# Bicycle U-lock with key

**Who and why**
City riders leave a bike in the street for hours. They want a rigid U-shaped lock that stops thieves with hand tools and rides along on the frame.

**Volume and cost**
- 50,000 a year
- Factory cost up to 13 euros, for a shop price near 60 euros

**Size and mass**
- Inside the closed lock: 200 mm clear along the middle, and room for an 80 mm post anywhere along it
- Crossbar at most 220 mm long and 45 mm deep
- At most 1.7 kg

**Security**
- Stays shut under a 35 kN pull between shackle and crossbar; it may be ruined
- One cut through the shackle must not free the bike
- Withstands 600 mm bolt cutters, and a hand drill at the keyhole
- At least 200,000 different keys, so that none repeats within four years
- A wrong key turned with 1.5 N m must not open it

**Use**
- The right key turns with 0.5 N m or less
- The key cannot be taken out while the lock is open
- Once unlocked, the crossbar must not drop off by itself
- No rattle while riding

**Carrying**
- Slides into our present frame bracket. The bracket takes a T-shaped tongue: head 30 mm high, 22 mm wide and 5.5 mm thick, on a neck 14 mm high and 15 mm wide
- Rough roads: shocks of 5 g

**Environment**
- Outdoors all year, -20 to 50 °C, with rain, road salt and grit
- Water may get in but must run out
- Still works after a 1 m drop onto concrete

The designer's answer:

## What the brief loads

The 35 kN pull splits over two legs, 17.5 kN each. A wrong key puts 1.5 N m on the cylinder. On the bracket, 1.47 kg at 5 g gives 1.47 × 5 × 9.81 = 72 N.

Only the pull is large, so cost decides the layout: hardened steel goes where the pull runs or a drill may come, and zinc and plastic do most of the rest. The path is shackle, bolt, steel tube.

## Choices that shape the lock

| Choice | Taken | Rejected, and why |
|---|---|---|
| Shackle bar | 14 mm, 0.76 kg | 12 mm has 63% of the bending strength (d³). 18 mm adds 0.50 kg, which makes 1.97 kg. |
| Holding the legs | a bolt in each leg | With one leg only hooked in, one cut lets that leg be tilted out. |
| Crossbar core | rectangular tube, 28 × 32 × 2.5 | A round tube around the same plate and bolts, 18 wide and 25.9 high in all, is 36.5 mm across against 28, and it has no flat roof for the bolts. |
| Bolt drive | a cam that pushes and pulls | A 30 g bolt on a 10 N spring gives way at 10 / 0.030 = 330 m/s², about 34 g. A hammer blow can exceed that. |
| Cylinder | rotating discs | Seven pins at 2.5 mm pitch need 17.5 mm, and 14.4 mm is free. Their small springs also suffer from grit and ice. |

## Room inside the U

The bracket's tongue faces inward and reaches 26.5 mm from the left leg's axis. An 80 mm post beside it needs leg centres of at least 80 + 26.5 + 7.8 = 114.3 mm. I take 128 mm, which leaves 93.7 mm at the tongue and 112.4 mm above it. The corner radius of 48 mm is 3.4 bar diameters, and the sleeved bend still takes the post.

The tongue's head meets its neck in a square corner. A 3.5 mm radius there would take up the head's whole overhang of (22 - 15) / 2 = 3.5 mm beside the neck, and bracket lips with square edges could not seat. The price is a notch. At 5 g, 72 N acts 43 mm from that corner and bends the neck with 3.1 N m. The hollow neck has a section modulus of about 300 mm³, so this makes 10 MPa. Even if the notch triples it, 30 MPa is well below the 100 MPa or so that moist PA6-GF30 bears once. Repeated shocks need the test.

## From shackle to tube wall

Each leg has an inward notch, 4 mm deep and 6 mm high. A flat bolt, 4 × 18 mm, enters the leg by 3.5 mm. It is wider than the 15 mm leg hole, so it bears on the tube's roof on both sides of that hole.

- Shear in the bolt: 17,500 / (12.1 × 4) = 360 MPa. With all play taken up the engagement falls to about 2.8 mm, and this becomes 390 MPa.
- Bearing on the notch, less the bolt's lead-in: 17,500 / 20.8 = 840 MPa, or about 1,300 MPa with all play taken up.

These pressures call for 53 HRC in shackle and bolts and a 55 HRC case on the tube. Bearing and bending decide here, not shear. I estimate first yield in a bolt near 39 kN, which leaves little margin.

## One cam, two bolts

The cylinder sits in the middle, so one cam serves both bolts. Its two pins run on a 4.5 mm radius from 10° to 100°. The stroke is 4.5 × (cos 10° + sin 10°) = 5.2 mm, which clears the leg by 1.7 mm.

When locked, a push on a bolt has a lever of only 0.8 mm on the cam, and the locked cylinder takes that small torque. A 0.8 mm lead-in on each bolt draws home a shackle that stands up to 1.4 mm high.

## Fitting the cylinder into 27 mm

| Layer, from floor to roof | mm |
|---|---|
| Rivet heads and gap | 1.1 |
| Anti-drill plate | 2.0 |
| Nine discs and spacers, 1.6 each | 14.4 |
| Wave washer | 0.8 |
| Carrier end | 1.5 |
| Cam and play | 2.6 |
| Bolt and play | 4.6 |
| **Inside height of tube** | **27.0** |

Seven discs carry the code, and the first and last drive the carrier. Six steps give 6⁷ = 279,936 codes, or 5.6 years of production.

The first quarter turn of the key lines up the disc gates, and a roller drops into them. The second quarter turn moves carrier and cam. A fixed slot in the plate holds the key in mid-turn. With the lock open, the coded discs stand across the blade. The one code with no cuts would release its key, so it must be skipped.

Gates are 18° apart. Half a gate spans 12.6°, and I estimate up to 6.7° of play, which together is slightly more than one step. The key's cuts therefore run 1° past their step, and the deepest 3°. That gives the deepest 21° against 12.6 + 6.7 = 19.3°, but the others only 19°. Before release, their play must be shown to stay below 6.4°, or their cuts must run on further.

A drill at the keyhole meets the hard plate around the slot and the solid cam behind it. The 8 mm keyhole is smaller than the 35 × 18 mm plate, so the cylinder cannot be pulled through.

## Rain, rattle and the loose crossbar

A rubber seal with a 13.4 mm lip grips each 14 mm leg. It sheds rain, damps rattle and holds the unlocked crossbar. I estimate 10 N per seal against a crossbar of about 6 N. Two 4 mm drains go through tube and cover, and a sliding shutter closes the keyhole. The cylinder is greased and has no bare carbon steel.

## Pieces and how they are made

| Piece | Material | Process and what it asks |
|---|---|---|
| Shackle | 42CrMo4 | bent soft, milled, hardened, painted; notches far from the bends, with round roots |
| Tube | 16MnCr5 | drawn stock, sawn, drilled, case-hardened, zinc flake; all holes first |
| Bolts | 42CrMo4 | blanked, slot and lead-in milled, hardened, zinc flake; round corners |
| Cam | sintered steel | pressed, hardened, zinc flake; a punch for each pin |
| Housing, end plugs, carrier | zinc | die-cast, with bores and holes machined where needed; draft |
| Discs; spacers | brass; stainless 304 | stamped; flat outlines |
| Anti-drill plate | C45 | stamped, countersunk, hardened, zinc flake |
| Cover, end caps | ASA | moulded with side cores; walls near 2 mm |
| Red inserts | PC | moulded; open U |
| Shutter, cap pins | acetal | moulded; thin springy arms |
| Leg seals | EPDM | moulded |
| Sleeve | PVC | extruded, pushed on warm |
| Bracket adapter | PA6-GF30 | moulded round a nut |
| Key | nickel silver, PP head | blanked, code milled, head overmoulded |

At 50,000 a year, casting and moulding spread their tool cost. The end cap, insert, plug, bolt and seal each serve both ends.

Bought: needle roller 2.5 × 13.8, wave washer, four 4 × 28 spring pins, M5 × 16 set screw and M5 flange nut.

## Order of assembly

1. Stack washer, spacers and discs in the carrier by the key's code, and grease the pack.
2. Push the pack into the housing, slide in the roller, add the plate and rivet the housing's two studs over it.
3. Lay on the cam and both bolts.
4. Push this unit into the tube and pin it. Fit and pin the end plugs.
5. Slide on the cover with its shutter, then add inserts, caps, cap pins and seals.
6. Push the sleeve onto the shackle, then fit the adapter and tighten its screw to 1 N m.
7. Open with the key, insert the shackle, lock and test.

## Check against the brief

| Target | Verdict |
|---|---|
| 200 mm clear along the middle | met: 232 mm |
| 80 mm post anywhere | met: 93.7 mm at the narrowest place |
| Crossbar 220 × 45 mm | met: 190 × 38 mm |
| 1.7 kg | met: about 1.47 kg |
| 35 kN pull | to be tested; the crown probably bends for good from about 16 kN |
| One cut | to be tested; both legs stay bolted, and a centred leg can turn about 5° |
| Bolt cutters, drill | to be tested |
| 200,000 keys | met: 279,935 without the skipped code |
| Wrong key at 1.5 N m | to be tested; the weakest should hold to 2 N m, but a key one step off is ruled out only once the play at its cuts is settled |
| Right key at 0.5 N m | to be tested; estimate 0.1 to 0.3 |
| Key held while open | met while the bolts are drawn back, with that one code skipped; missed if the bolts are turned forward with the shackle out, as the key then comes out. This needs a catch that the shackle releases, or the buyer's word that it doesn't count as open |
| Crossbar stays on, no rattle | to be tested |
| Present bracket | met: tongue and neck have its sizes and a square corner between them; the head's outer edge is rounded by 0.8 mm, which leaves the lips 3.5 - 0.8 = 2.7 mm of flat on each side of the neck |
| 5 g shocks, 1 m drop | to be tested |
| Salt, grit, -20 to 50 °C | to be tested |
| Water runs out | missed when the lock hangs any other way, as the two drains work only with the crossbar's underside down; that position is still to be tested |
| 13 euros | not costed, so tools, pieces and assembly must be priced before release; served by zinc castings, stamped discs and pieces shared by both ends |

Trade-offs I accept:
- The legs must be set to their spacing within 0.5 mm after hardening.
- The shackle's paint has no plating under it, so scratches will rust. With road salt this stays open: if rusty legs bind in the salt test, the shackle needs zinc flake under its paint.
- The cover's ribs meet the tube with no clearance, so a wide tube goes in tight.
- The roller stands about 0.8 mm in the housing, and less when a wrong key forces one disc aside.
- Only a thin web of plastic lies between each cap pin's hole and the cap's window.

Besides the key's catch and longer cuts, should these prove needed, the model that follows lacks one change, which holds up its release: tube, housing, end plugs and plastic shell need drains for the other ways the lock can hang. With the underside up, the housing's pockets hold water like cups. The drains' places have to be worked out so that they spare the roof beside the leg holes and give no tool a way to the bolts.

design.py (build123d, millimetres) builds the pieces and their assembly, and ends with product, the parts list, where each made piece names the folder of its shop programs. Its other words: bodies: what moves as one, the first standing still; joins: how the copies of a body hold; joints: a tree, each at 0 in the pose drawn; after: joints that move first; holds_by: the pair that keeps a setting, or hand, or load; flexible: thin and springy; stops: copies that meet at the end of a range; loops: pins that close a linkage; followers: pushed along until they touch; order: each copy with the way it comes from, and how far; show: about six seconds of the product at work; stands: false if it is held, hung or bolted down; set: formed after fitting; comes_out: pulls right out; along: threaded on before the wire is fixed; pushed: stays until it is moved on; limbs: a latch, tab or flap that bends as part of its piece; yearly: how many are made in a year; spec: the ratings, loads, sizes and flows of such a product. Part 1 of 2:

FILE: design.py
"""Keyed bicycle U-lock: a disc cylinder turns a cam whose two pins drive one bolt into each leg of the shackle, and draw it back."""
from functools import cache
from math import cos, radians, sin, sqrt, tan

from build123d import *

# Heights are measured from the underside of the crossbar.

# Shackle and sleeve
BAR_D, SLEEVE_D = 14, 15.6
LEG_X, CLEAR_LENGTH = 64, 230  # clear above the caps
CORNER_R = 48  # the crown is straight between its corners, for the bender's clamp
NOTCH_DEPTH, NOTCH_W, ROOT_R, FLAT_DEPTH, FLAT_W, TIP_CHAMFER = 4, 6, 1.5, 0.6, 8, 1.5
SLEEVE_END_Z = 46.5

# Adapter; its heights are measured from its middle
ADAPTER_Z, ADAPTER_L, ADAPTER_D, ADAPTER_END_D = 69, 38.5, 20.5, 19
TONGUE_X, TONGUE_T, TONGUE_H, NECK_H = 26.5, 5.5, 30, 14
TONGUE_DEPTH, NECK_DEPTH, SLEEVE_SEAT = 22, 15, 4
SCREW_D, SCREW_L, SCREW_HOLE = 5, 16, 5.5  # ISO 4026 M5
NUT_X, NUT_AF, NUT_H, NUT_FLANGE_D, NUT_FLANGE_T = 8.5, 8, 5, 11.8, 1  # DIN 6923 M5, moulded in with its flange toward the leg

# Plastic shell of the crossbar
HALF_LENGTH, HEIGHT, HOLLOW_R = 95, 41, 800
HALF_DEPTH, WALL, RIB_T, TAB_Z = 18.5, 2, 1.5, 2.4
CAP_PROUD, CAP_BEVEL, INSERT_SUNK, SEAM = 1, 0.8, 1, 0.1
WAIST_Z, POINT_X, WINDOW_X, KINK_Z = 26.5, 52, 77.5, 22
SLANT, TOP_SLANT = 18.5, 38  # degrees from upright, below and above the waist
GROOVE_X, GROOVE_Z, GROOVE_W, GROOVE_H, GROOVE_PITCH, GROOVE_DEPTH = 60.5, 31.5, 2.6, 5.5, 5.3, 0.7
FACET_X, FACET_Z, FACET_LEAN = 73, 31.5, 28
COLLAR_D, COLLAR_Z = 17, 45.2  # the top of the leg seal
BEAD_D, BEAD_Z, SEAL_GRIP = 19, 39.5, 0.3
CAP_PIN_X, CAP_PIN_Z, CAP_PIN_HEAD = 77.5, 30.5, 7
DIMPLE_X, DIMPLE_Y, DIMPLE_Z, DIMPLE_R, DIMPLE_LEAN = 67, 18.5, 3.5, 5, 30  # the slanted rod that shapes the insert's dimple
CAP_PIN_D, CAP_PIN_TIP_D, CAP_PIN_L, CAP_PIN_SEAT, BARB, GATE_SUNK = 5, 4, 8.1, 16, 0.45, 0.4
CAP_CORE_TILT, END_CROWN, DRAFT = 4, 4, 0.6

# Steel body, housing and plugs
BODY_HALF, BODY_W, BODY_H, BODY_WALL, BODY_R, BODY_Z = 83, 28, 32, 2.5, 6, 5
FLOOR_Z, ROOF_Z = BODY_Z + BODY_WALL, BODY_Z + BODY_H - BODY_WALL
LEG_HOLE, LEG_MOUTH, KEYHOLE, DRAIN_D, DRAIN_X = 15, 15.8, 8, 4, 33
PIN_D, PIN_MOUTH, PIN_X, PIN_Z, PLUG_PIN_X, PLUG_PIN_Z = 4, 5.2, 24, 19, 76.5, 15  # ISO 8752 spring pins
PLAY, TUBE_PLAY, CAST_WALL, CAST_DRAFT, CYLINDER_DRAFT, SHUT_OFF = 0.2, 0.5, 2, 1, 0.7, 3
CAST_W, FLANGE_T = BODY_W - 2 * (BODY_WALL + TUBE_PLAY), 1.5
HOUSING_HALF, BORE_D, RAIL_W, RAIL_H = 38, 16.4, 1.6, 2
STUD_X, STUD_D, STUD_HEAD_D, STUD_HEAD_H = 13, 2.8, 4.4, 0.8

# Cam and bolts
CAM_D, CAM_T, LUG_W, LUG_R = 14.5, 2.3, 4, 4.8
CRANK_R, CRANK_ANGLE, CRANK_D, CRANK_H = 4.5, 10, 3.5, 3.5
CRANK_X, CRANK_Y = CRANK_R * cos(radians(CRANK_ANGLE)), CRANK_R * sin(radians(CRANK_ANGLE))
STROKE = CRANK_X + CRANK_Y
BOLT_T, BOLT_W, BOLT_LEAD, BOLT_PLAY, SLOT_W, HOOK_W = 4, 18, 0.8, 0.6, 3.8, 4
BOLT_TIP_X = LEG_X - BAR_D / 2 + NOTCH_DEPTH - TUBE_PLAY
DECK_Z = ROOF_Z - BOLT_T - BOLT_PLAY
BORE_Z = DECK_Z - CAM_T - 0.3

# Key code: each lock has its own serial number, and the stride runs through all 6 ** 7 codes before one repeats
SERIAL, STRIDE, CUTS, CODED_DISCS = 1, 136457, 6, 7
CODE = (0, *(SERIAL * STRIDE // CUTS ** i % CUTS for i in range(CODED_DISCS)), 0)  # the first and last disc drive the carrier
CODE_STEP = 18  # degrees from one code's gate to the next
CUT_EXTRA, LAST_EXTRA = 1, 3  # the key's cuts run on past their step, or its play would carry the next code's gate under the sidebar
CUT_ANGLE = {code: code * CODE_STEP + (CUT_EXTRA if code < CUTS - 1 else LAST_EXTRA) for code in range(1, CUTS)}

# Disc cylinder, greased
DISC_D, DISC_T, SPACER_T, TAB_W, FALSE_GATE = 13, 1, 0.6, 2.6, 0.25
PLATE_L, PLATE_W, PLATE_T, PLATE_MOUTH = 35, 18, 2, 6.5
CARRIER_D, CARRIER_END, QUARTER = BORE_D - PLAY, 1.5, 90
SIDEBAR_D, SIDEBAR_L, SIDEBAR_OUT, SIDEBAR_IN = 2.5, 13.8, 7.8, 6.7  # DIN 5402 needle roller
WASHER_OD, WASHER_ID, WASHER_T, WASHER_H = 12.6, 10, 0.1, 0.8
DISC_PITCH, KEY_TIP_Z = DISC_T + SPACER_T, BORE_Z - CARRIER_END
WASHER_Z = KEY_TIP_Z - WASHER_H
PACK_Z = WASHER_Z - len(CODE) * DISC_PITCH
PLATE_Z = PACK_Z - PLATE_T

KEY_W, KEY_T, KEY_LEAD, KEY_LAG = 6, 4, 1, 1.8  # the key stands turned by its play in the discs, in degrees
BOW_D, HEAD_D, HEAD_T, RING_HOLE, BOW_Z = 16, 20, 6.5, 4, -11
KEY_NECK_D, KEY_NECK_Z, KEY_NECK_L = KEY_T - 0.1, PLATE_Z - BOW_Z - SPACER_T / 2, PLATE_T + SPACER_T
SHUTTER_W, SHUTTER_T, SHUTTER_Z, SHUTTER_TRAVEL, GUIDE_Y = 15, 2, 2.7, 10, 8.5
ARM_W, ARM_ROOT, NOSE_R, ARM_PRELOAD, CLICK = 1.8, 17, 1, 0.1, 0.7
GRIP_X, GRIP_W, GRIP_T, GRIP_PITCH, GRIP_RIBS, GRIP_PROUD = 11, 8.4, 1.2, 3, 4, 1

CROWN_Z = HEIGHT + 2 * CAP_PROUD + CLEAR_LENGTH + SLEEVE_D / 2
SLEEVE_START_Z = ADAPTER_Z + ADAPTER_L / 2 - SLEEVE_SEAT
NOTCH_Z = DECK_Z - BOLT_PLAY + NOTCH_W / 2
LIFT = HEAD_D / 2 - BOW_Z  # the crossbar above the lowest point
CAP_CORE_AXIS = Vector(cos(radians(CAP_CORE_TILT)), 0, sin(radians(CAP_CORE_TILT)))
NUT_PLACE = Pos(NUT_X, 0, 0) * Rot(0, 90, 90)
UP = (Align.CENTER, Align.CENTER, Align.MIN)
RIGHT = (Align.MIN, Align.CENTER)


def shackle_path(left_z, right_z):
    with BuildLine(Plane.XZ) as path:
        FilletPolyline((-LEG_X, left_z), (-LEG_X, CROWN_Z), (LEG_X, CROWN_Z), (LEG_X, right_z), radius=CORNER_R)
    return path.wire()


def make_shackle():
    with BuildPart() as shackle:
        with BuildSketch(Plane.XY.offset(FLOOR_Z)), Locations((-LEG_X, 0)):
            Circle(BAR_D / 2)
        sweep(path=shackle_path(FLOOR_Z, FLOOR_Z))
        chamfer(shackle.edges().group_by(Axis.Z)[0], TIP_CHAMFER)
        with BuildSketch(Plane.XZ):
            with Locations((0, NOTCH_Z)):
                RectangleRounded(2 * (LEG_X - BAR_D / 2 + NOTCH_DEPTH), NOTCH_W, ROOT_R)
            with Locations((BAR_D - FLAT_DEPTH - LEG_X, ADAPTER_Z)):  # a flat for the adapter's screw
                RectangleRounded(BAR_D, FLAT_W, ROOT_R)
        extrude(amount=BAR_D, both=True, mode=Mode.SUBTRACT)
    return shackle.part


def make_sleeve():
    """As it lies stretched on the bar."""
    with BuildPart() as sleeve:
        with BuildSketch(Plane.XY.offset(SLEEVE_START_Z)), Locations((-LEG_X, 0)):
            Circle(SLEEVE_D / 2)
            Circle(BAR_D / 2, mode=Mode.SUBTRACT)
        sweep(path=shackle_path(SLEEVE_START_Z, SLEEVE_END_Z))
    return sleeve.part


@cache
def adapter_cores():
    """The bore with its seat for the sleeve, and the screw hole with the pockets in the tongue."""
    with BuildPart() as bore:
        with BuildSketch(Plane.XY.offset(-ADAPTER_L / 2)):
            Circle((BAR_D + PLAY) / 2)
        extrude(amount=ADAPTER_L, taper=-DRAFT)
        with Locations((0, 0, ADAPTER_L / 2 - SLEEVE_SEAT)):
            Cone((SLEEVE_D + PLAY) / 2, SLEEVE_D / 2 + PLAY, SLEEVE_SEAT, align=UP)
    with BuildPart() as pockets:
        with BuildSketch(Plane.YZ.offset(TONGUE_X)):
            RectangleRounded(TONGUE_DEPTH - 5, TONGUE_H - 6, 2)
        extrude(amount=2.5 - TONGUE_T, taper=2)
        with BuildSketch(Plane.YZ.offset(TONGUE_X)):
            Circle(7.5)
        extrude(amount=-8, taper=25)
        with BuildSketch(Plane.YZ.offset(NUT_X + NUT_H)):
            Circle(SCREW_HOLE / 2)
        extrude(amount=TONGUE_X - NUT_X - NUT_H, taper=-DRAFT)
        with BuildSketch(Plane.YZ):
            Circle(SCREW_D / 2)
        extrude(amount=NUT_X + NUT_H)
    return bore.part, pockets.part


@cache
def adapter_skin():
    throat_x, end = TONGUE_X - TONGUE_T, ADAPTER_L / 2
    with BuildPart() as adapter:
        with BuildSketch(Plane.XZ):
            with BuildLine():
                ThreePointArc((-ADAPTER_END_D / 2, -end), (-ADAPTER_D / 2, 0), (-ADAPTER_END_D / 2, end))
                Polyline((-ADAPTER_END_D / 2, end), (0, end), (0, -end), (-ADAPTER_END_D / 2, -end))
            make_face()
        revolve(axis=Axis.Z)
        fillet(adapter.edges().filter_by(lambda e: abs(e.center().Z) > end - 0.1), 0.6)
        with BuildSketch(Plane.YZ):
            RectangleRounded(NECK_DEPTH, NECK_H, 5.5)
        extrude(amount=throat_x + 1)
        fillet(adapter.edges(Select.NEW), 6.5)
        split(bisect_by=Plane.XZ)
        with BuildSketch(Plane.XZ) as head, Locations((throat_x, 0)):
            Rectangle(TONGUE_T, TONGUE_H, align=RIGHT)
            fillet(head.vertices().group_by(Axis.X)[-1], 2.5)
        extrude(amount=TONGUE_DEPTH / 2, taper=DRAFT)  # its corner with the neck stays square, for the bracket's lips
        fillet(adapter.faces().sort_by(Axis.Y)[0].edges(), 0.8)
        mirror(about=Plane.XZ)
    return adapter.part


def make_adapter():
    with BuildPart() as adapter:
        add(adapter_skin())
        add([*adapter_cores(), NUT_PLACE * make_nut()], mode=Mode.SUBTRACT)
    return adapter.part


def section(x, half, bottom, top, waist=WAIST_Z, full=0.7):
    """Outline of the shell across x, widest at the waist; crest and keel fall away to both sides for draft."""
    edges = []
    for side in (1, -1):
        for z, k in ((top, full), (bottom, 0.85)):
            y, rise = side * half, z - waist
            edges.append(Edge.make_bezier((x, y, waist), (x, y - 0.2 * side, waist + k * rise), (x, k * y, z - 0.01 * rise), (x, 0, z)))
    return Face(Wire(edges))


def crest(x):
    return HEIGHT + x * x / (2 * HOLLOW_R)


def slanted(x, z):
    """The point at height z of a seam that crosses the waist at x."""
    return x - abs(z - WAIST_Z) * tan(radians(SLANT if z < WAIST_Z else TOP_SLANT)), z


def cover_seam(x):
    """The seam between cover and insert, from the waist down; it ends upright, under the insert's tab."""
    foot = slanted(x, TAB_Z)
    return (x, WAIST_Z), foot, (foot[0], -25)


def across(outline):
    """A side outline, drawn right through the crossbar."""
    return extrude(Plane.XZ * outline, 3 * HALF_DEPTH, both=True, mode=Mode.PRIVATE)


@cache
def cover_core():
    """The right half of the room in the cover, and all that lies beyond its pointed end."""
    end = POINT_X + 1
    with BuildPart() as core:
        loft([section(0, HALF_DEPTH - WALL - PLAY, WALL + PLAY, HEIGHT - WALL - PLAY),
              section(end, HALF_DEPTH - WALL + 0.4, WALL - 0.4, crest(end) - WALL - PLAY)])
        with BuildSketch(Plane.YZ):  # ribs that bear on the body
            with Locations((0, BODY_Z + BODY_H / 2)), GridLocations(BODY_W + 4, 10, 2, 2):
                Rectangle(4, RIB_T)
            with Locations((0, BODY_Z + BODY_H + 2)), GridLocations(10, 0, 2, 1):
                Rectangle(RIB_T, 4)
            with Locations((0, BODY_Z / 2)):
                Rectangle(2 * (GUIDE_Y + WALL), BODY_Z)
        extrude(amount=28, taper=DRAFT, mode=Mode.SUBTRACT)
        with BuildSketch(Plane.YZ), Locations((0, SHUTTER_Z + BODY_Z / 2)):  # the shutter's channel
            Rectangle(2 * GUIDE_Y, BODY_Z)
        extrude(amount=end, taper=-DRAFT)
        with BuildSketch(Plane.XY.offset(WALL)):  # its noses click down a steep ramp at each end of these lands
            x, y = SHUTTER_TRAVEL / 2 - 1.1, GUIDE_Y - CLICK
            Polygon((-x, y - 0.1), (x, y), (x + 1, y + 1), (-x, y + 1), align=None)
            mirror(about=Plane.XZ)
        extrude(amount=SHUTTER_Z + SHUTTER_T - WALL - PLAY, mode=Mode.SUBTRACT)
        with BuildSketch(mode=Mode.PRIVATE) as beyond:
            Polygon(*cover_seam(POINT_X), (90, -25), (90, 70), slanted(POINT_X, 70), align=None)
        add(across(beyond.sketch))
    return core.part


def cover_slot():
    """Slot for the key and the shutter's grip, and two drains."""
    with BuildPart() as slot:
        with BuildSketch(Plane.XY.offset(SHUTTER_Z + 1)):
            with Locations((GRIP_X - SHUTTER_TRAVEL / 2, 0)):
                RectangleRounded(SHUTTER_TRAVEL + (GRIP_RIBS - 1) * GRIP_PITCH + GRIP_T, GRIP_W + 2 * PLAY, 0.6)
            with GridLocations(2 * DRAIN_X, 0, 2, 1):
                Circle(DRAIN_D / 2)
        extrude(amount=-30, taper=-DRAFT)
    return slot.part


def cover_skin():
    return loft([section(x, HALF_DEPTH, 0, crest(x)) for x in (-POINT_X - 1, 0, POINT_X + 1)], mode=Mode.PRIVATE)


def make_cover():
    with BuildPart() as cover:
        add(cover_skin())
        add([cover_core(), cover_core().rotate(Axis.Z, 180), cover_slot()], mode=Mode.SUBTRACT)
    return cover.part


def cap_end(inset):
    """All that lies inboard of the cap's kinked and crowned end."""
    with BuildPart() as inboard:
        for y, x in ((-22, HALF_LENGTH - inset - END_CROWN), (0, HALF_LENGTH - inset), (22, HALF_LENGTH - inset - END_CROWN)):
            with BuildSketch(Plane.XZ.offset(y)) as side:
                Polygon((0, -20), (x - (KINK_Z + 20) * tan(radians(SLANT)), -20), (x, KINK_Z), (x - 1, 70), (0, 70), align=None)
                fillet(side.vertices().sort_by(Axis.X)[-1], 10 - inset)
        loft()
    return inboard.part


@cache
def cap_mouth():
    """All that lies inboard of the cap: its slanted seam and the window for the insert."""
    with BuildSketch() as mouth:
        Polygon((10, -25), slanted(WINDOW_X + SEAM, -25), (WINDOW_X + SEAM, WAIST_Z + SEAM), (POINT_X + SEAM, WAIST_Z + SEAM),
                slanted(POINT_X + 2 * SEAM, 70), (10, 70), align=None)
        fillet(mouth.vertices().sort_by(Axis.X)[-1], 3)
    return across(mouth.sketch)


@cache
def cap_room():
    """The hollow of the cap, with its ribs; it climbs toward the raised corner."""
    start, half = 38, HALF_DEPTH + CAP_PROUD / 2 - WALL + PLAY
    climb, lean = ((HALF_LENGTH - start) * tan(radians(angle)) for angle in (CAP_CORE_TILT, DRAFT))
    with BuildPart() as room:
        loft([section(start, half, -0.6, HEIGHT, WAIST_Z - 2),
              section(HALF_LENGTH, half - lean, climb + lean - 0.6, HEIGHT + climb - lean, WAIST_Z - 2 + climb, 0.52)])
        add(cap_end(WALL), mode=Mode.INTERSECT)
        with BuildSketch(Plane.YZ.offset(HALF_LENGTH)), Locations((0, BODY_Z + BODY_H + 5.7)), GridLocations(BEAD_D + RIB_T, 0, 2, 1):
            Rectangle(RIB_T + 0.3, 12)
        extrude(amount=-42, taper=DRAFT, mode=Mode.SUBTRACT)
        for z, length in ((20, 18), (31, 40)):  # crush ribs grip the body's sides, beside the window and above it
            with BuildSketch(Plane((HALF_LENGTH, 0, z), (0, 1, 0), CAP_CORE_AXIS)), GridLocations(BODY_W + 5, 0, 2, 1):
                Rectangle(6, RIB_T + 0.3)
            extrude(amount=-length, taper=DRAFT, mode=Mode.SUBTRACT)
        with Locations((start, 0, BODY_Z + BODY_H / 2)):
            Box(BODY_HALF - start + 2, BODY_W, BODY_H - 10, align=(Align.MIN, Align.CENTER, Align.CENTER))
        for z in (FLOOR_Z - BODY_WALL / 2, ROOF_Z + BODY_WALL / 2):  # these take a knock to the body's end
            with BuildSketch(Plane((BODY_HALF + PLAY, 0, z), (0, 1, 0), CAP_CORE_AXIS)):
                Rectangle(13, 1.2)
            extrude(amount=HALF_LENGTH - BODY_HALF, taper=-DRAFT, mode=Mode.SUBTRACT)
    return room.part


def cap_leg_core():
    """The hole for the leg's seal."""
    with BuildPart() as core:
        with BuildSketch(Plane.XY.offset(BEAD_Z + 1)), Locations((LEG_X, 0)):
            Circle(COLLAR_D / 2)
        extrude(amount=COLLAR_Z - BEAD_Z, taper=-CAP_CORE_TILT - 1)
        with BuildSketch(Plane.XY.offset(COLLAR_Z + 1)), Locations((LEG_X, 0)):
            Rectangle(BEAD_D, BEAD_D)
        extrude(amount=30, taper=-2 * CAP_CORE_TILT)
    return core.part


@cache
def cap_skin():
    half = HALF_DEPTH + CAP_PROUD / 2
    with BuildPart() as cap:
        loft([section(x, half, 0, crest(x) + CAP_PROUD) for x in (36, 68, 100)])
        add(cap_end(0), mode=Mode.INTERSECT)
        split(bisect_by=Plane.XZ)
        fillet(cap.edges().filter_by(lambda e: e.center().X > BODY_HALF and e.center().Y < -SEAM), 2.5)
        add(cap_mouth(), mode=Mode.SUBTRACT)
        chamfer(cap.edges(Select.NEW).filter_by(lambda e: e.center().Y < -SEAM), CAP_BEVEL)
        with BuildSketch(Plane((FACET_X, 0.5 - half, FACET_Z), (1, 0, 0), (0, -cos(radians(FACET_LEAN)), sin(radians(FACET_LEAN))))):
            Polygon((0, -1), (30, -1), (30, 25), (-6, 25), (-4, 8), align=None)
        extrude(amount=3, taper=-60, mode=Mode.SUBTRACT)
        with BuildSketch(Plane((GROOVE_X, GROOVE_DEPTH + 0.4 - half, GROOVE_Z), (1, 0, 0), (0, -1, 0.13))), GridLocations(GROOVE_PITCH, 0, 4, 1):
            w, h, lean = GROOVE_W / 2, GROOVE_H / 2, GROOVE_H / 2 * tan(radians(TOP_SLANT))
            Polygon((lean - w, -h), (lean + w, -h), (w - lean, h), (-w - lean, h), align=None)
        extrude(amount=2, taper=-12, mode=Mode.SUBTRACT)
        mirror(about=Plane.XZ)
        with Locations(Plane((CAP_PIN_X, BODY_W / 2 - 1, CAP_PIN_Z), z_dir=(0, 1, 0))):
            Cylinder(CAP_PIN_HEAD / 2 + SEAM, 8, align=UP, mode=Mode.SUBTRACT)
    return cap.part


def make_cap():
    with BuildPart() as cap:
        add(cap_skin())
        add([cap_room(), cap_leg_core()], mode=Mode.SUBTRACT)
    return cap.part


def make_leg_seal():
    """Its lip is stretched over the leg: it sheds rain, stops the rattle and keeps the unlocked crossbar on. Its bead lies under the cap."""
    foot, lip, neck, bead = BODY_Z + BODY_H, BAR_D / 2 - SEAL_GRIP, COLLAR_D / 2, BEAD_D / 2
    with BuildPart() as seal:
        with BuildSketch(Plane.XZ):
            Polygon((LEG_MOUTH / 2, foot), (bead - 0.1, foot), (bead, BEAD_Z), (bead - 0.1, BEAD_Z + 0.6), (neck, BEAD_Z + 1), (neck - 0.1, COLLAR_Z),
                    (LEG_HOLE / 2, COLLAR_Z), (BAR_D / 2 + PLAY, BEAD_Z + 2), (lip, BEAD_Z + 0.5), (lip, BEAD_Z - 0.5), align=None)
        revolve(axis=Axis.Z)
    return seal.part

def make_cap_pin():
    """Its head follows the cap's side and facet; its split, barbed shank snaps in behind the flanks of the plug's notch."""
    head, shank, tip, barb = CAP_PIN_HEAD / 2, (CAP_PIN_D - PLAY) / 2, (CAP_PIN_TIP_D - PLAY) / 2, CAP_PIN_TIP_D / 2 + BARB
    step, solid, face = CAST_W / 2 + SEAM - CAP_PIN_SEAT, CAP_PIN_SEAT - BODY_W / 2 + 0.5, HALF_DEPTH + PLAY - CAP_PIN_SEAT
    with BuildPart() as pin:
        with BuildSketch(Plane.XZ):
            Polygon((0, face + 0.1), (0, -CAP_PIN_L - 2.5), (tip - 0.3, -CAP_PIN_L - 2.5), (barb, -CAP_PIN_L - 0.5), (barb, -CAP_PIN_L),
                    (tip, -CAP_PIN_L), (tip, step), (shank, step), (shank, 0), (head, 0), (head, face), align=None)
        revolve(axis=Axis.Z)
        split(bisect_by=Plane.XY.rotated((FACET_LEAN, 0, 0)).moved(Pos(0, CAP_PIN_Z - FACET_Z, face - PLAY)), keep=Keep.BOTTOM)
        with BuildSketch(Plane.XZ), Locations((0, -CAP_PIN_L)):
            SlotOverall(2 * (CAP_PIN_L - solid), 1.2, 90)
        extrude(amount=head, both=True, mode=Mode.SUBTRACT)
        with Locations((0, 0, -CAP_PIN_L)), GridLocations(0, 2 * barb, 1, 2):
            Box(2 * barb, 1.6, 3, align=(Align.CENTER, Align.CENTER, Align.MAX), mode=Mode.SUBTRACT)
        with Locations((head, 0, 0)):  # the gate lies sunk on this flat, under the head's rim
            Box(2 * GATE_SUNK, CAP_PIN_HEAD, 1.2, align=UP, mode=Mode.SUBTRACT)
    return pin.part


def insert_skin(inset):
    return extrude(section(30, HALF_DEPTH + CAP_PROUD / 2 - inset, inset, HEIGHT), 60, dir=(1, 0, 0), mode=Mode.PRIVATE)


def insert_outline():
    with BuildSketch(mode=Mode.PRIVATE) as side:
        Polygon(*cover_seam(POINT_X + SEAM), slanted(WINDOW_X, -25), (WINDOW_X, WAIST_Z), align=None)
        fillet(side.vertices().sort_by(Axis.X)[-1], 3)
    return side.sketch


def insert_tabs():
    """Tabs that reach under cover and cap."""
    with BuildSketch(Plane.XY.offset(TAB_Z), mode=Mode.PRIVATE) as tabs, Locations(*[(slanted(x, TAB_Z)[0], 0) for x in (POINT_X, WINDOW_X)]):
        RectangleRounded(7, 8, 1)
    return tabs.sketch


def make_insert():
    with BuildPart() as insert:
        add(insert_skin(INSERT_SUNK))
        add(insert_skin(INSERT_SUNK + WALL), mode=Mode.SUBTRACT)
        add(across(insert_outline()), mode=Mode.INTERSECT)
        extrude(insert_tabs(), RIB_T)
        with BuildSketch(Plane.XY.offset(BODY_Z + 0.1)), Locations((58, 0)), GridLocations(0, 20, 1, 2):  # cradle for the body
            Rectangle(16, 1.2)
        extrude(amount=-1.6)
        for side in (-1, 1):
            with Locations(Plane((DIMPLE_X, side * DIMPLE_Y, DIMPLE_Z), z_dir=(tan(radians(SLANT)), side * tan(radians(DIMPLE_LEAN)), 1))):
                Cylinder(DIMPLE_R, 24, mode=Mode.SUBTRACT)
    return insert.part


def make_body():
    with BuildPart() as body:
        with BuildSketch(Plane.YZ), Locations((0, BODY_Z + BODY_H / 2)):
            RectangleRounded(BODY_W, BODY_H, BODY_R)
            RectangleRounded(BODY_W - 2 * BODY_WALL, BODY_H - 2 * BODY_WALL, BODY_R - BODY_WALL, mode=Mode.SUBTRACT)
        extrude(amount=BODY_HALF, both=True)
        with Locations((0, 0, BODY_Z + BODY_H)), GridLocations(2 * LEG_X, 0, 2, 1):
            CounterSinkHole(LEG_HOLE / 2, LEG_MOUTH / 2, 2 * BODY_WALL, 90)
        with Locations((0, 0, FLOOR_Z)):
            Hole(KEYHOLE / 2, 2 * BODY_WALL)
            with GridLocations(2 * DRAIN_X, 0, 2, 1):
                Hole(DRAIN_D / 2, 2 * BODY_WALL)
        with Locations(Plane.XZ), Locations((-PIN_X, PIN_Z), (PIN_X, PIN_Z), (-PLUG_PIN_X, PLUG_PIN_Z), (PLUG_PIN_X, PLUG_PIN_Z)):
            Hole(PIN_D / 2)
        with Locations(Plane.XZ), Locations((-CAP_PIN_X, CAP_PIN_Z, BODY_W / 2), (CAP_PIN_X, CAP_PIN_Z, -BODY_W / 2)):
            Hole(CAP_PIN_D / 2, 2 * BODY_WALL)
    return body.part


def vee(x, way):
    """A round-bottomed 90 degree seat for the sidebar, centred at x; it opens toward way."""
    side, r = 8, SIDEBAR_D / 2
    with BuildSketch(mode=Mode.PRIVATE) as seat, Locations((x + way * (side / 2 - r) * sqrt(2), 0)):
        RectangleRounded(side, side, r, rotation=45)
    return seat.sketch


def crush_ribs(x, spacing):
    """Four ribs that centre a casting in the body; a tight tube shaves them."""
    with BuildPart(mode=Mode.PRIVATE) as ribs:
        with BuildSketch(Plane.XY.offset(DECK_Z)), Locations((x, 0)), GridLocations(spacing, CAST_W - 0.8, 2, 2):
            Circle(0.8)
        extrude(amount=-12, taper=DRAFT)
    return ribs.part


def cam_seat():
    """The cam turns in this opening of the deck; the carrier's lugs meet the ends of its two sectors."""
    with BuildSketch(mode=Mode.PRIVATE) as seat:
        Circle(BORE_D / 2 + PLAY)
        with PolarLocations(0, 2), Locations((LUG_W / 2 + 0.05, LUG_W / 2 + 0.05)):
            Rectangle(BORE_D, BORE_D, align=Align.MIN, mode=Mode.SUBTRACT)
        Circle((CAM_D + PLAY) / 2)
    return seat.sketch


def housing_casting():
    with BuildPart() as housing:
        with BuildSketch(Plane.XY.offset(DECK_Z)):
            Rectangle(2 * HOUSING_HALF, CAST_W)
        extrude(amount=PACK_Z - DECK_Z, taper=DRAFT)
        with BuildSketch(Plane.XY.offset(BORE_Z)) as pockets:
            Rectangle(2 * (HOUSING_HALF - CAST_WALL - 0.4), CAST_W - 2 * CAST_WALL - 0.4)
            Circle(BORE_D / 2 + CAST_WALL + 0.5, mode=Mode.SUBTRACT)
            SlotCenterToCenter(2 * STUD_X, STUD_HEAD_D, mode=Mode.SUBTRACT)
            fillet(pockets.vertices().filter_by(lambda v: abs(abs(v.X) - STUD_X) > 0.1), 1)
        extrude(amount=FLOOR_Z - BORE_Z, taper=-CAST_DRAFT, mode=Mode.SUBTRACT)
        fillet(housing.edges().filter_by_position(Axis.Z, BORE_Z - 0.01, BORE_Z + 0.01), 0.6)
        with BuildSketch(Plane.XY.offset(BORE_Z)):  # the cored bore, with the sidebar's groove
            Circle(BORE_D / 2 - 0.45)
            add(vee(SIDEBAR_OUT + PLAY / 2, -1))
        extrude(amount=FLOOR_Z - BORE_Z, taper=-CYLINDER_DRAFT, mode=Mode.SUBTRACT)
        with BuildSketch(Plane.XY.offset(DECK_Z)):
            add(cam_seat())
        extrude(amount=BORE_Z - DECK_Z, mode=Mode.SUBTRACT)
        with BuildSketch(Plane.XY.offset(DECK_Z)), GridLocations(HOUSING_HALF + 7, BOLT_W + 2 * PLAY + RAIL_W, 2, 2):  # rails for the bolts
            RectangleRounded(HOUSING_HALF - 9, RAIL_W, 0.6)
        extrude(amount=RAIL_H, taper=2)
        with BuildSketch(Plane.XY.offset(PACK_Z)), GridLocations(2 * STUD_X, 0, 2, 1):  # studs for the anti-drill plate
            Circle(STUD_D / 2)
        extrude(amount=-PLATE_T - STUD_HEAD_H * (STUD_HEAD_D / STUD_D) ** 2, taper=DRAFT)
        add(crush_ribs(0, 2 * HOUSING_HALF - 10))
    return housing.part


def housing_blank():
    with BuildPart() as housing:
        add(housing_casting())
        with Locations((0, 0, FLOOR_Z)):
            Cylinder(BORE_D / 2, BORE_Z - FLOOR_Z, align=UP, mode=Mode.SUBTRACT)
        with Locations(Plane.XZ.offset(CAST_W / 2)), Locations((-PIN_X, PIN_Z), (PIN_X, PIN_Z)):
            CounterSinkHole(PIN_D / 2, PIN_MOUTH / 2, CAST_W, 90)
    return housing.part


def make_housing():
    """Its studs are riveted over the anti-drill plate, which shuts the cylinder in."""
    with BuildPart() as housing:
        add(housing_blank())
        split(bisect_by=Plane.XY.offset(PLATE_Z))
        with BuildSketch(Plane.XY.offset(PLATE_Z)), GridLocations(2 * STUD_X, 0, 2, 1):
            Circle(STUD_HEAD_D / 2)
        extrude(amount=-STUD_HEAD_H)
    return housing.part


def plug_notch():
    """It takes the cap pin's tip, and is open to the top of the plug's wall."""
    with BuildPart(mode=Mode.PRIVATE) as notch:
        with BuildSketch(Plane.XY.offset(CAP_PIN_Z - CAP_PIN_TIP_D / 2)), Locations((CAP_PIN_X - LEG_X, CAST_W / 2)):
            Rectangle(CAP_PIN_TIP_D - PLAY, 4 * CAST_WALL)
        extrude(amount=2 * CAP_PIN_TIP_D, taper=-SHUT_OFF)
        fillet(notch.edges().filter_by(Axis.Y).group_by(Axis.Z)[0], 1.5)
    return notch.part


def plug_casting():
    """Its origin lies on the leg's axis."""
    length, boss, step = BODY_HALF - LEG_X + FLANGE_T, LEG_HOLE / 2 + CAST_WALL + 0.3, LEG_HOLE / 2 + 1
    with BuildPart() as plug:
        with BuildSketch(Plane.XY.offset(DECK_Z)):
            Rectangle(length, CAST_W, align=RIGHT)
            Circle(boss)
        extrude(amount=FLOOR_Z - DECK_Z, taper=DRAFT)
        with BuildSketch(Plane.XY.offset(DECK_Z)), Locations((step, 0)):
            Rectangle(length - step, CAST_W, align=RIGHT)
        extrude(amount=BOLT_T + BOLT_PLAY, taper=CAST_DRAFT)
        with BuildSketch(Plane.YZ), Locations((0, BODY_Z + BODY_H / 2)):  # it clears the body's corners
            RectangleRounded(CAST_W + PLAY, ROOF_Z - FLOOR_Z - 2 * TUBE_PLAY, BODY_R - BODY_WALL)
        extrude(amount=2 * length, both=True, mode=Mode.INTERSECT)
        with BuildSketch(Plane.XY.offset(DECK_Z)), Locations((length - FLANGE_T, 0)):  # the flange meets the body's end
            Rectangle(FLANGE_T, CAST_W + 2 * FLANGE_T, align=RIGHT)
        extrude(amount=-12, taper=DRAFT)
        with BuildSketch(Plane.XY.offset(DECK_Z)) as cores:
            Rectangle(length - CAST_WALL - 0.8, CAST_W - 2 * CAST_WALL - 2, align=RIGHT)
            Circle(boss + 0.3, mode=Mode.SUBTRACT)
            fillet(cores.vertices(), 1)
            Circle(LEG_HOLE / 2 - 0.6)
        extrude(amount=DECK_Z - FLOOR_Z, taper=-CAST_DRAFT, both=True, mode=Mode.SUBTRACT)
        add(crush_ribs(9.5, 15))
        with BuildSketch(Plane.XY.offset(DECK_Z)), Locations((0, CAST_W / 2)):  # this land bears on the body's wall while the spring pin is driven
            Polygon((step - 3, -TUBE_PLAY), (length - 1, -TUBE_PLAY), (length - 1, TUBE_PLAY), (step, TUBE_PLAY), align=None)
        extrude(amount=BODY_Z + BODY_R - DECK_Z, taper=DRAFT)
        add(plug_notch(), mode=Mode.SUBTRACT)
    return plug.part


def make_plug():
    with BuildPart() as plug:
        add(plug_casting())
        Hole(LEG_HOLE / 2, ROOF_Z)
        with Locations(Plane.XZ.offset(CAST_W / 2)), Locations((PLUG_PIN_X - LEG_X, PLUG_PIN_Z)):
            CounterSinkHole(PIN_D / 2, PIN_MOUTH / 2, BODY_W, 90)
    return plug.part


def window(play):
    """The sector that a disc's tab sweeps in a quarter turn."""
    with BuildSketch(mode=Mode.PRIVATE) as sector, Locations(((TAB_W / 2 + play) * sqrt(2), 0)):
        Rectangle(CARRIER_D, CARRIER_D, 135, align=Align.MIN)
    return sector.sketch


def make_carrier():
    rim = PACK_Z + PLAY
    outside, inside, lean = CARRIER_D / 2, (DISC_D + PLAY) / 2, (KEY_TIP_Z - rim) * tan(radians(CYLINDER_DRAFT))
    with BuildPart() as carrier:
        with BuildSketch(Plane.XZ):
            Polygon((inside + lean, rim), (outside - lean, rim), (outside, KEY_TIP_Z), (outside - 0.1, BORE_Z), (0, BORE_Z), (0, KEY_TIP_Z), (inside, KEY_TIP_Z), align=None)
        revolve(axis=Axis.Z)
        with BuildSketch(Plane.XY.offset(KEY_TIP_Z)):
            add(window(0))
        extrude(amount=PACK_Z - KEY_TIP_Z, taper=-CYLINDER_DRAFT, mode=Mode.SUBTRACT)
        with BuildSketch(Plane.XY.offset(PACK_Z + SIDEBAR_L + SPACER_T / 2)):  # the sidebar's slot
            Rectangle(CARRIER_D, SIDEBAR_D + PLAY / 2, align=RIGHT)
        extrude(amount=PACK_Z - WASHER_Z, taper=-CYLINDER_DRAFT, mode=Mode.SUBTRACT)
        with BuildSketch(Plane.XY.offset(BORE_Z)) as lugs:  # they drive the cam at its rim, out of a drill's way
            Circle(outside - PLAY)
            Rectangle(LUG_W, CARRIER_D, mode=Mode.INTERSECT)
            Rectangle(CARRIER_D, 2 * LUG_R, mode=Mode.SUBTRACT)
            fillet(lugs.vertices().filter_by(lambda v: abs(v.Y) < LUG_R + 0.1), 0.5)
        extrude(amount=CAM_T)
    return carrier.part


def key_hole():
    with BuildSketch(mode=Mode.PRIVATE) as hole:
        Circle(KEYHOLE / 2 - PLAY)
        Rectangle(KEY_T + PLAY, 2 * KEY_W, mode=Mode.INTERSECT)
    return hole.sketch


def make_disc(code):
    """One true gate; the coded discs have two shallow false ones against picking."""
    with BuildPart() as disc:
        with BuildSketch():
            Circle(DISC_D / 2)
            Rectangle(CARRIER_D / 2 - 0.2, TAB_W, 135, align=RIGHT)
            add(vee(SIDEBAR_IN, 1).rotate(Axis.Z, code * CODE_STEP - QUARTER), mode=Mode.SUBTRACT)
            for false in (2, 4) if code else ():
                with PolarLocations((DISC_D + SIDEBAR_D) / 2 - FALSE_GATE, 1, (code + false) % CUTS * CODE_STEP - QUARTER):
                    Circle(SIDEBAR_D / 2, mode=Mode.SUBTRACT)
            add(key_hole(), mode=Mode.SUBTRACT)
        extrude(amount=DISC_T)
    return disc.part


def make_disc_a():
    return make_disc(0)


def make_disc_b():
    return make_disc(1)


def make_disc_c():
    return make_disc(2)


def make_disc_d():
    return make_disc(3)


def make_disc_e():
    return make_disc(4)


def make_disc_f():
    return make_disc(5)


def make_spacer():
    with BuildPart() as spacer:
        with BuildSketch():
            Circle(CARRIER_D / 2 - 0.1)
            add(window(-0.1), mode=Mode.INTERSECT)
            Circle(DISC_D / 2)
            add(vee(SIDEBAR_IN, 1), mode=Mode.SUBTRACT)
            Circle(KEYHOLE / 2 - PLAY, mode=Mode.SUBTRACT)
        extrude(amount=SPACER_T)
    return spacer.part


def make_drill_plate():
    """The key's neck turns in its fixed slot, so the key comes out only with all discs scrambled."""
    with BuildPart() as plate:
        with BuildSketch():
            RectangleRounded(PLATE_L, PLATE_W, 3)
            add(key_hole(), mode=Mode.SUBTRACT)
            with GridLocations(2 * STUD_X, 0, 2, 1):
                Circle((STUD_D + PLAY) / 2, mode=Mode.SUBTRACT)
        extrude(amount=PLATE_T)
        with Locations(-Plane.XY):
            CounterSinkHole(KEY_T / 2, PLATE_MOUTH / 2, PLATE_T, 90)
    return plate.part


def make_cam():
    """Hard and solid in its middle: it stops a drill that comes up the keyway."""
    with BuildPart() as cam:
        with BuildSketch() as plate:
            Circle(CAM_D / 2)
            with PolarLocations(LUG_R - PLAY, 2, QUARTER):
                Rectangle(CAM_D, LUG_W + PLAY / 2, align=RIGHT, mode=Mode.SUBTRACT)
            fillet(plate.vertices().filter_by(lambda v: abs(v.Y) > 1), 0.5)
        extrude(amount=CAM_T)
        with BuildSketch(Plane.XY.offset(CAM_T)), PolarLocations(CRANK_R, 2, CRANK_ANGLE):
            Circle(CRANK_D / 2)
        extrude(amount=CRANK_H)
        fillet([pin.edge() for pin in cam.faces().filter_by(Axis.Z).sort_by(Axis.Z)[1].inner_wires()], 0.5)
    return cam.part


def bolt_blank():
    """Its origin lies on the cam's axis, when locked; its tail passes the other bolt's."""
    tail, side = CRANK_X - SLOT_W / 2 - HOOK_W, BOLT_W / 2
    shoulder = 2 * STROKE - tail + TUBE_PLAY
    with BuildSketch(mode=Mode.PRIVATE) as blank:
        Polygon((tail, PLAY), (shoulder, PLAY), (shoulder, -side), (BOLT_TIP_X, -side), (BOLT_TIP_X, side), (tail, side), align=None)
        fillet(blank.vertices(), 2)
    return blank.sketch


def make_bolt():
    with BuildPart() as bolt:
        with BuildSketch():
            add(bolt_blank())
            with Locations((CRANK_X, 0)):  # the cross slot for the cam's pin
                SlotCenterToCenter(2 * CRANK_R + PLAY, SLOT_W, 90, mode=Mode.SUBTRACT)
        extrude(amount=BOLT_T)
        with BuildSketch(Plane.XZ), Locations((BOLT_TIP_X, 0)):  # the lead-in draws the shackle home
            RegularPolygon(BOLT_LEAD, 4)
        extrude(amount=BOLT_W, both=True, mode=Mode.SUBTRACT)
    return bolt.part


def make_shutter():
    slit, tip = 1.2, SHUTTER_TRAVEL / 2
    with BuildPart() as shutter:
        with BuildSketch():
            with Locations((-KEYHOLE / 2 - 2, 0)):
                RectangleRounded(KEYHOLE + 2 * SHUTTER_TRAVEL + 6, SHUTTER_W, 2, align=RIGHT)
            with Locations((tip - NOSE_R - slit, 0)), GridLocations(0, SHUTTER_W - ARM_W - slit, 1, 2):
                Rectangle(ARM_ROOT - tip + NOSE_R + slit, ARM_W + slit, align=RIGHT, mode=Mode.SUBTRACT)
            with Locations((tip, 0)):  # two springy arms with round noses, as moulded: wider than their channel
                with Locations((-NOSE_R / 2, 0)), GridLocations(0, SHUTTER_W - ARM_W, 1, 2):
                    Rectangle(ARM_ROOT - tip + NOSE_R / 2, ARM_W, align=RIGHT)
                with GridLocations(0, 2 * (GUIDE_Y + ARM_PRELOAD - NOSE_R), 1, 2):
                    Circle(NOSE_R)
            Circle(KEYHOLE / 2 - PLAY, mode=Mode.SUBTRACT)
        extrude(amount=SHUTTER_T)
        with BuildSketch(), Locations((GRIP_X, 0)), GridLocations(GRIP_PITCH, 0, GRIP_RIBS, 1):  # ribs for the thumb
            RectangleRounded(GRIP_T, GRIP_W, 0.5)
        extrude(amount=-SHUTTER_Z - GRIP_PROUD, taper=1)
    return shutter.part


def key_blank():
    """The flat key; its origin is the middle of the bow."""
    with BuildSketch(mode=Mode.PRIVATE) as blank:
        Circle(BOW_D / 2)
        Rectangle(KEY_W, KEY_TIP_Z - BOW_Z, align=(Align.CENTER, Align.MIN))
        fillet(blank.vertices().filter_by_position(Axis.Y, 1, BOW_D), 1.5)
        chamfer(blank.vertices().group_by(Axis.Y)[-1], KEY_LEAD)
        with Locations((0, -1.5)):
            Circle(RING_HOLE / 2 + 1.2, mode=Mode.SUBTRACT)
    return blank.sketch


def key_cuts():
    """Height of the lower side, and step, of each pair of cuts."""
    return [(PACK_Z - BOW_Z + i * DISC_PITCH - SPACER_T / 2, code) for i, code in enumerate(CODE) if code]


def key_cut(angle):
    """It runs round the key's core by that angle, and on along the tangent."""
    with BuildSketch(mode=Mode.PRIVATE) as cut:
        with BuildLine():
            core = CenterArc((0, 0), KEY_T / 2, 0, -angle)
            Polyline(core @ 1, core @ 1 + (core % 1) * KEY_W, (KEY_W, -KEY_W), (KEY_W, 0), core @ 0)
        make_face()
    return cut.sketch


def make_key_blade():
    with BuildPart() as blade:
        with BuildSketch(Plane.YZ):
            add(key_blank())
        extrude(amount=KEY_T / 2, both=True)
        with BuildSketch(Plane.XZ), Locations((0, KEY_TIP_Z - BOW_Z)), GridLocations(KEY_T, 0, 2, 1):  # lead-in on both flats
            RegularPolygon(KEY_LEAD, 4)
        extrude(amount=KEY_W, both=True, mode=Mode.SUBTRACT)
        for z, code in key_cuts():
            with BuildSketch(Plane.XY.offset(z)), PolarLocations(0, 2):
                add(key_cut(CUT_ANGLE[code]))
            extrude(amount=DISC_PITCH, mode=Mode.SUBTRACT)
        with BuildSketch(Plane.XY.offset(KEY_NECK_Z)):
            Circle(KEY_W)
            Circle(KEY_NECK_D / 2, mode=Mode.SUBTRACT)
        extrude(amount=KEY_NECK_L, mode=Mode.SUBTRACT)
    return blade.part


def key_head_skin():
    with BuildPart() as head:
        with BuildSketch(Plane.YZ):
            Circle(HEAD_D / 2)
            with Locations((0, -1.5)):
                Circle(RING_HOLE / 2, mode=Mode.SUBTRACT)
        extrude(amount=HEAD_T / 2, taper=2, both=True)
        fillet(head.faces().filter_by(Axis.X).edges().filter_by(lambda e: e.radius > RING_HOLE), 1.2)
    return head.part


def make_key_head():
    with BuildPart() as head:
        add(key_head_skin())
        add(make_key_blade(), mode=Mode.SUBTRACT)
    return head.part


def make_sidebar():
    with BuildPart() as roller:
        Cylinder(SIDEBAR_D / 2, SIDEBAR_L, align=UP)
        chamfer(roller.edges().filter_by(GeomType.CIRCLE), 0.2)
    return roller.part


def make_wave_washer():
    wave = (WASHER_H - WASHER_T) / 2
    rims = [Edge.make_spline([(d / 2 * cos(radians(a)), d / 2 * sin(radians(a)), wave + wave * cos(radians(3 * a))) for a in range(0, 360, 10)], periodic=True)
            for d in (WASHER_ID, WASHER_OD)]
    with BuildPart() as washer:
        extrude(Face.make_surface_from_curves(*rims), amount=WASHER_T, dir=(0, 0, 1))
    return washer.part


def make_spring_pin():
    with BuildPart() as pin:
        Cylinder(PIN_D / 2, BODY_W)
        chamfer(pin.edges().filter_by(GeomType.CIRCLE), 0.75, 0.4)
        Hole(PIN_D / 2 - 0.8)
        with Locations((PIN_D / 2, 0)):
            Box(PIN_D, 0.5, BODY_W, mode=Mode.SUBTRACT)
    return pin.part


def make_set_screw():
    with BuildPart() as screw:
        Cylinder(SCREW_D / 2, SCREW_L, align=(Align.CENTER, Align.CENTER, Align.MAX))
        chamfer(screw.edges().sort_by(Axis.Z)[0], 0.6)
        with BuildSketch():
            RegularPolygon(SCREW_D / 4, 6, major_radius=False)
        extrude(amount=-3, mode=Mode.SUBTRACT)
    return screw.part


def make_nut():
    with BuildPart() as nut:
        with BuildSketch():
            RegularPolygon(NUT_AF / 2, 6, major_radius=False)
        extrude(amount=NUT_H)
        Cylinder(NUT_FLANGE_D / 2, NUT_FLANGE_T, align=UP)
        with Locations((0, 0, NUT_FLANGE_T)):
            Cone(NUT_FLANGE_D / 2, NUT_AF / 2 - 0.1, 0.8, align=UP)
        Hole(SCREW_D / 2)
    return nut.part


def at(x=0, y=0, z=0):
    """A point of the crossbar in the product's frame."""
    return [x, y, LIFT + z]

if __name__ == "__main__":
    bar = Location(at())
    ends = [bar * Rot(0, 0, 180), bar]
    discs = [bar * Pos(0, 0, PACK_Z + i * DISC_PITCH) for i in range(len(CODE))]
    mount = bar * Pos(-LEG_X, 0, ADAPTER_Z)
    key = bar * Pos(0, 0, BOW_Z) * Rot(0, 0, KEY_LAG)
    cap, cap_pin, insert, plug, bolt, seal = make_cap(), make_cap_pin(), make_insert(), make_plug(), make_bolt(), make_leg_seal()
    assembly = Compound(children=[
        bar * make_body(),  # Body-1
        bar * make_cover(),  # Cover-1
        *[end * cap for end in ends],  # End cap
        *[end * Pos(CAP_PIN_X, CAP_PIN_SEAT, CAP_PIN_Z) * Rot(-90, 0, 0) * cap_pin for end in ends],  # Cap pin
        *[end * insert for end in ends],  # Red insert
        *[end * Pos(LEG_X, 0, 0) * seal for end in ends],  # Leg seal
        bar * make_shackle(),  # Shackle-1
        bar * make_sleeve(),  # Sleeve-1
        mount * make_adapter(),  # Adapter-1
        mount * NUT_PLACE * make_nut(),  # Nut-1
        mount * Pos(BAR_D / 2 - FLAT_DEPTH + SCREW_L, 0, 0) * Rot(0, 90, 0) * make_set_screw(),  # Set screw-1
        bar * make_housing(),  # Housing-1
        *[end * Pos(x, 0, z) * Rot(90, 0, 0) * make_spring_pin() for x, z in ((PIN_X, PIN_Z), (PLUG_PIN_X, PLUG_PIN_Z)) for end in ends],  # Spring pin
        *[end * Pos(LEG_X, 0, 0) * plug for end in ends],  # End plug
        bar * make_carrier(),  # Carrier-1
        *[place * make_disc_a() for place, code in zip(discs, CODE) if code == 0],  # Disc A
        *[place * make_disc_b() for place, code in zip(discs, CODE) if code == 1],  # Disc B
        *[place * make_disc_c() for place, code in zip(discs, CODE) if code == 2],  # Disc C
        *[place * make_disc_d() for place, code in zip(discs, CODE) if code == 3],  # Disc D
        *[place * make_disc_e() for place, code in zip(discs, CODE) if code == 4],  # Disc E
        *[place * make_disc_f() for place, code in zip(discs, CODE) if code == 5],  # Disc F
        *[place * Pos(0, 0, DISC_T) * make_spacer() for place in discs],  # Spacer
        bar * Pos(0, 0, WASHER_Z) * make_wave_washer(),  # Wave washer-1
        bar * Pos(SIDEBAR_OUT, 0, PACK_Z) * make_sidebar(),  # Sidebar-1
        bar * Pos(0, 0, PLATE_Z) * make_drill_plate(),  # Drill plate-1
        bar * Pos(0, 0, BORE_Z) * make_cam(),  # Cam-1
        *[end * Pos(0, 0, DECK_Z) * bolt for end in ends],  # Bolt
        bar * Pos(0, 0, SHUTTER_Z) * make_shutter(),  # Shutter-1
        key * make_key_blade(),  # Key blade-1
        key * make_key_head(),  # Key head-1
    ])

X, Z, DOWN = [1, 0, 0], [0, 0, 1], [0, 0, -1]
DISCS = [f"Disc {'ABCDEF'[code]}-{CODE[:i + 1].count(code)}" for i, code in enumerate(CODE)]
SPACERS = [f"Spacer-{i + 1}" for i in range(len(CODE))]
*PUSHED, DRIVER = DISCS
ARMS = (("front arm", -1), ("rear arm", 1))
SIDES = (("left bolt", 1, -1), ("right bolt", 2, 1))

product = {
    "name": "Bicycle U-lock 230/14",
    "yearly": 50000,
    "pieces": {
        "Body": {"folder": "body", "material": "case-hardening steel 16MnCr5", "finish": "zinc steel"},
        "Cover": {"folder": "cover", "material": "ASA", "finish": "#5a5c5d plastic"},
        "End cap": {"folder": "end_cap", "material": "ASA", "finish": "#353337 plastic"},
        "Cap pin": {"folder": "cap_pin", "material": "acetal (POM)", "finish": "#353337 plastic"},
        "Red insert": {"folder": "red_insert", "material": "PC", "finish": "#e8101e plastic"},
        "Leg seal": {"folder": "leg_seal", "material": "rubber EPDM", "finish": "#353337 rubber"},
        "Shackle": {"folder": "shackle", "material": "alloy steel 42CrMo4", "finish": "black paint"},
        "Sleeve": {"folder": "sleeve", "material": "PVC", "finish": "#2e2d31 plastic", "flexible": True},
        "Adapter": {"folder": "adapter", "material": "PA6-GF30", "finish": "#3a393b plastic"},
        "Housing": {"folder": "housing", "material": "zinc", "finish": "zinc", "set": True},
        "End plug": {"folder": "end_plug", "material": "zinc", "finish": "zinc"},
        "Carrier": {"folder": "carrier", "material": "zinc", "finish": "zinc"},
        **{f"Disc {letter}": {"folder": f"disc_{letter.lower()}", "material": "brass C260", "finish": "brass"} for letter in "ABCDEF"},
        "Spacer": {"folder": "spacer", "material": "stainless steel 304", "finish": "stainless steel"},
        "Drill plate": {"folder": "drill_plate", "material": "steel C45", "finish": "zinc steel"},
        "Cam": {"folder": "cam", "material": "sintered steel", "finish": "zinc steel"},
        "Bolt": {"folder": "bolt", "material": "alloy steel 42CrMo4", "finish": "zinc steel"},
        "Shutter": {"folder": "shutter", "material": "acetal (POM)", "finish": "black plastic"},
        "Key blade": {"folder": "key_blade", "material": "nickel silver", "finish": "nickel"},
        "Key head": {"folder": "key_head", "material": "PP", "finish": "black plastic"},
        "Sidebar": {"bought": "needle roller DIN 5402 2.5 x 13.8, hardened stainless", "material": "stainless steel 420", "finish": "stainless steel", "grams": 0.5},
        "Wave washer": {"bought": "wave spring washer 12.6 x 10 x 0.1, stainless, 1.3 high when free, 3.5 N at 0.8", "material": "stainless spring steel 301",
                        "finish": "stainless steel", "grams": 0.04, "flexible": True},
        "Spring pin": {"bought": "slotted spring pin ISO 8752 4 x 28, heavy duty, 11.24 kN", "material": "spring steel", "finish": "oiled spring steel", "grams": 1.6},
        "Set screw": {"bought": "ISO4026 M5x16", "finish": "zinc steel"},  # thread-locked and tightened to 1 N m; the leg's flat keeps the adapter in place
        "Nut": {"bought": "flange nut M5, smooth, class 8, zinc plated, DIN 6923", "material": "steel, class 8", "finish": "zinc steel", "grams": 2.1,
                "threads": [{"male": False, "d": SCREW_D, "pitch": 0.8, "from": [0, 0, 0], "to": [0, 0, NUT_H]}]},
    },
    "bodies": {
        "crossbar": ["Body-1"],
        "shackle": ["Shackle-1", "Sleeve-1", "Adapter-1", "Nut-1", "Set screw-1"],
        "carrier": ["Carrier-1", "Cam-1", "Wave washer-1", *SPACERS],
        "key": ["Key blade-1", "Key head-1"],
        "sidebar": ["Sidebar-1"],
        "shutter": ["Shutter-1"],
        **{name: [f"Bolt-{n}"] for name, n, _ in SIDES},
        **{disc.lower(): [disc] for disc in (DRIVER, *PUSHED)},
    },
    "joins": [
        ["Key head-1", "Key blade-1", "overmould"],
        ["Adapter-1", "Nut-1", "overmould"],
        ["Housing-1", "Drill plate-1", "stake"],
        *[[f"Spring pin-{n}", piece, "press"] for n, casting in enumerate(("Housing-1", "Housing-1", "End plug-1", "End plug-2"), 1) for piece in ("Body-1", casting)],
        *[[f"Cap pin-{n}", f"End plug-{n}", "snap"] for n in (1, 2)],
    ],
    "joints": [
        {"name": "unlock", "type": "hinge", "on": "crossbar", "moves": "carrier", "at": at(), "axis": Z, "range": [0, QUARTER],
         "after": {"align": QUARTER}, "holds_by": ["Sidebar-1", "Housing-1"]},
        {"name": "align", "type": "hinge", "on": "carrier", "moves": DRIVER.lower(), "at": at(), "axis": Z, "range": [0, QUARTER]},
        {"name": "withdraw", "type": "slide", "on": DRIVER.lower(), "moves": "key", "at": at(), "axis": DOWN, "range": [0, 30], "comes_out": True, "holds_by": "hand"},
        *[{"name": disc.lower(), "type": "hinge", "on": "carrier", "moves": disc.lower(), "at": at(), "axis": Z, "range": [-1, QUARTER + 1]} for disc in PUSHED],
        {"name": "sidebar", "type": "slide", "on": "carrier", "moves": "sidebar", "at": at(SIDEBAR_OUT, 0, PACK_Z), "axis": [-1, 0, 0], "range": [0, SIDEBAR_OUT - SIDEBAR_IN]},
        *[{"name": name, "type": "slide", "on": "crossbar", "moves": name, "at": at(0, 0, NOTCH_Z), "axis": [-side, 0, 0], "range": [0, STROKE]} for name, _, side in SIDES],
        {"name": "pull", "type": "slide", "on": "crossbar", "moves": "shackle", "at": at(0, 0, ROOF_Z), "axis": Z, "range": [0, 60], "comes_out": True, "holds_by": ["Leg seal-1", "Shackle-1"],
         "after": {"align": QUARTER, "unlock": QUARTER}},
        {"name": "shut", "type": "slide", "on": "crossbar", "moves": "shutter", "at": at(0, 0, SHUTTER_Z), "axis": [-1, 0, 0], "range": [0, SHUTTER_TRAVEL],
         "after": {"withdraw": 30}, "holds_by": ["Shutter-1", "Cover-1"]},
    ],
    "loops": [{"type": "slot", "between": [name, "carrier"], "at": at(side * CRANK_X, side * CRANK_Y, DECK_Z + CRANK_H / 2), "axis": Z, "along": [0, 1, 0]} for name, _, side in SIDES],
    "followers": [
        *[{"joint": disc.lower(), "between": [disc, "Key blade-1"], "pushed": True} for disc in PUSHED],
        {"joint": "sidebar", "between": ["Sidebar-1", "Housing-1", *DISCS], "pushed": True},
        *[{"joint": name, "between": [name, "Cover-1"], "toward": -1} for name, _ in ARMS],
    ],
    "limbs": [{"name": name, "of": "Shutter-1", "box": [[SHUTTER_TRAVEL / 2 - 1.5, side * (SHUTTER_W / 2 - ARM_W - 0.5), 0], [ARM_ROOT, side * (GUIDE_Y + 1), SHUTTER_T]],
               "at": [ARM_ROOT, side * (SHUTTER_W - ARM_W) / 2, 0], "axis": [0, 0, side], "range": [-1, 5]} for name, side in ARMS],
    "stops": [
        *[{"joint": "align", "at": angle, "between": [DRIVER, "Carrier-1"]} for angle in (0, QUARTER)],
        *[{"joint": "unlock", "at": angle, "between": ["Carrier-1", "Housing-1"]} for angle in (0, QUARTER)],
        *[{"joint": "shut", "at": way, "between": ["Shutter-1", "Cover-1"]} for way in (0, SHUTTER_TRAVEL)],
        {"joint": "pull", "at": 0, "between": ["Shackle-1", "Body-1"]},
        {"joint": "withdraw", "at": 0, "between": ["Key blade-1", "Carrier-1"]},
    ],
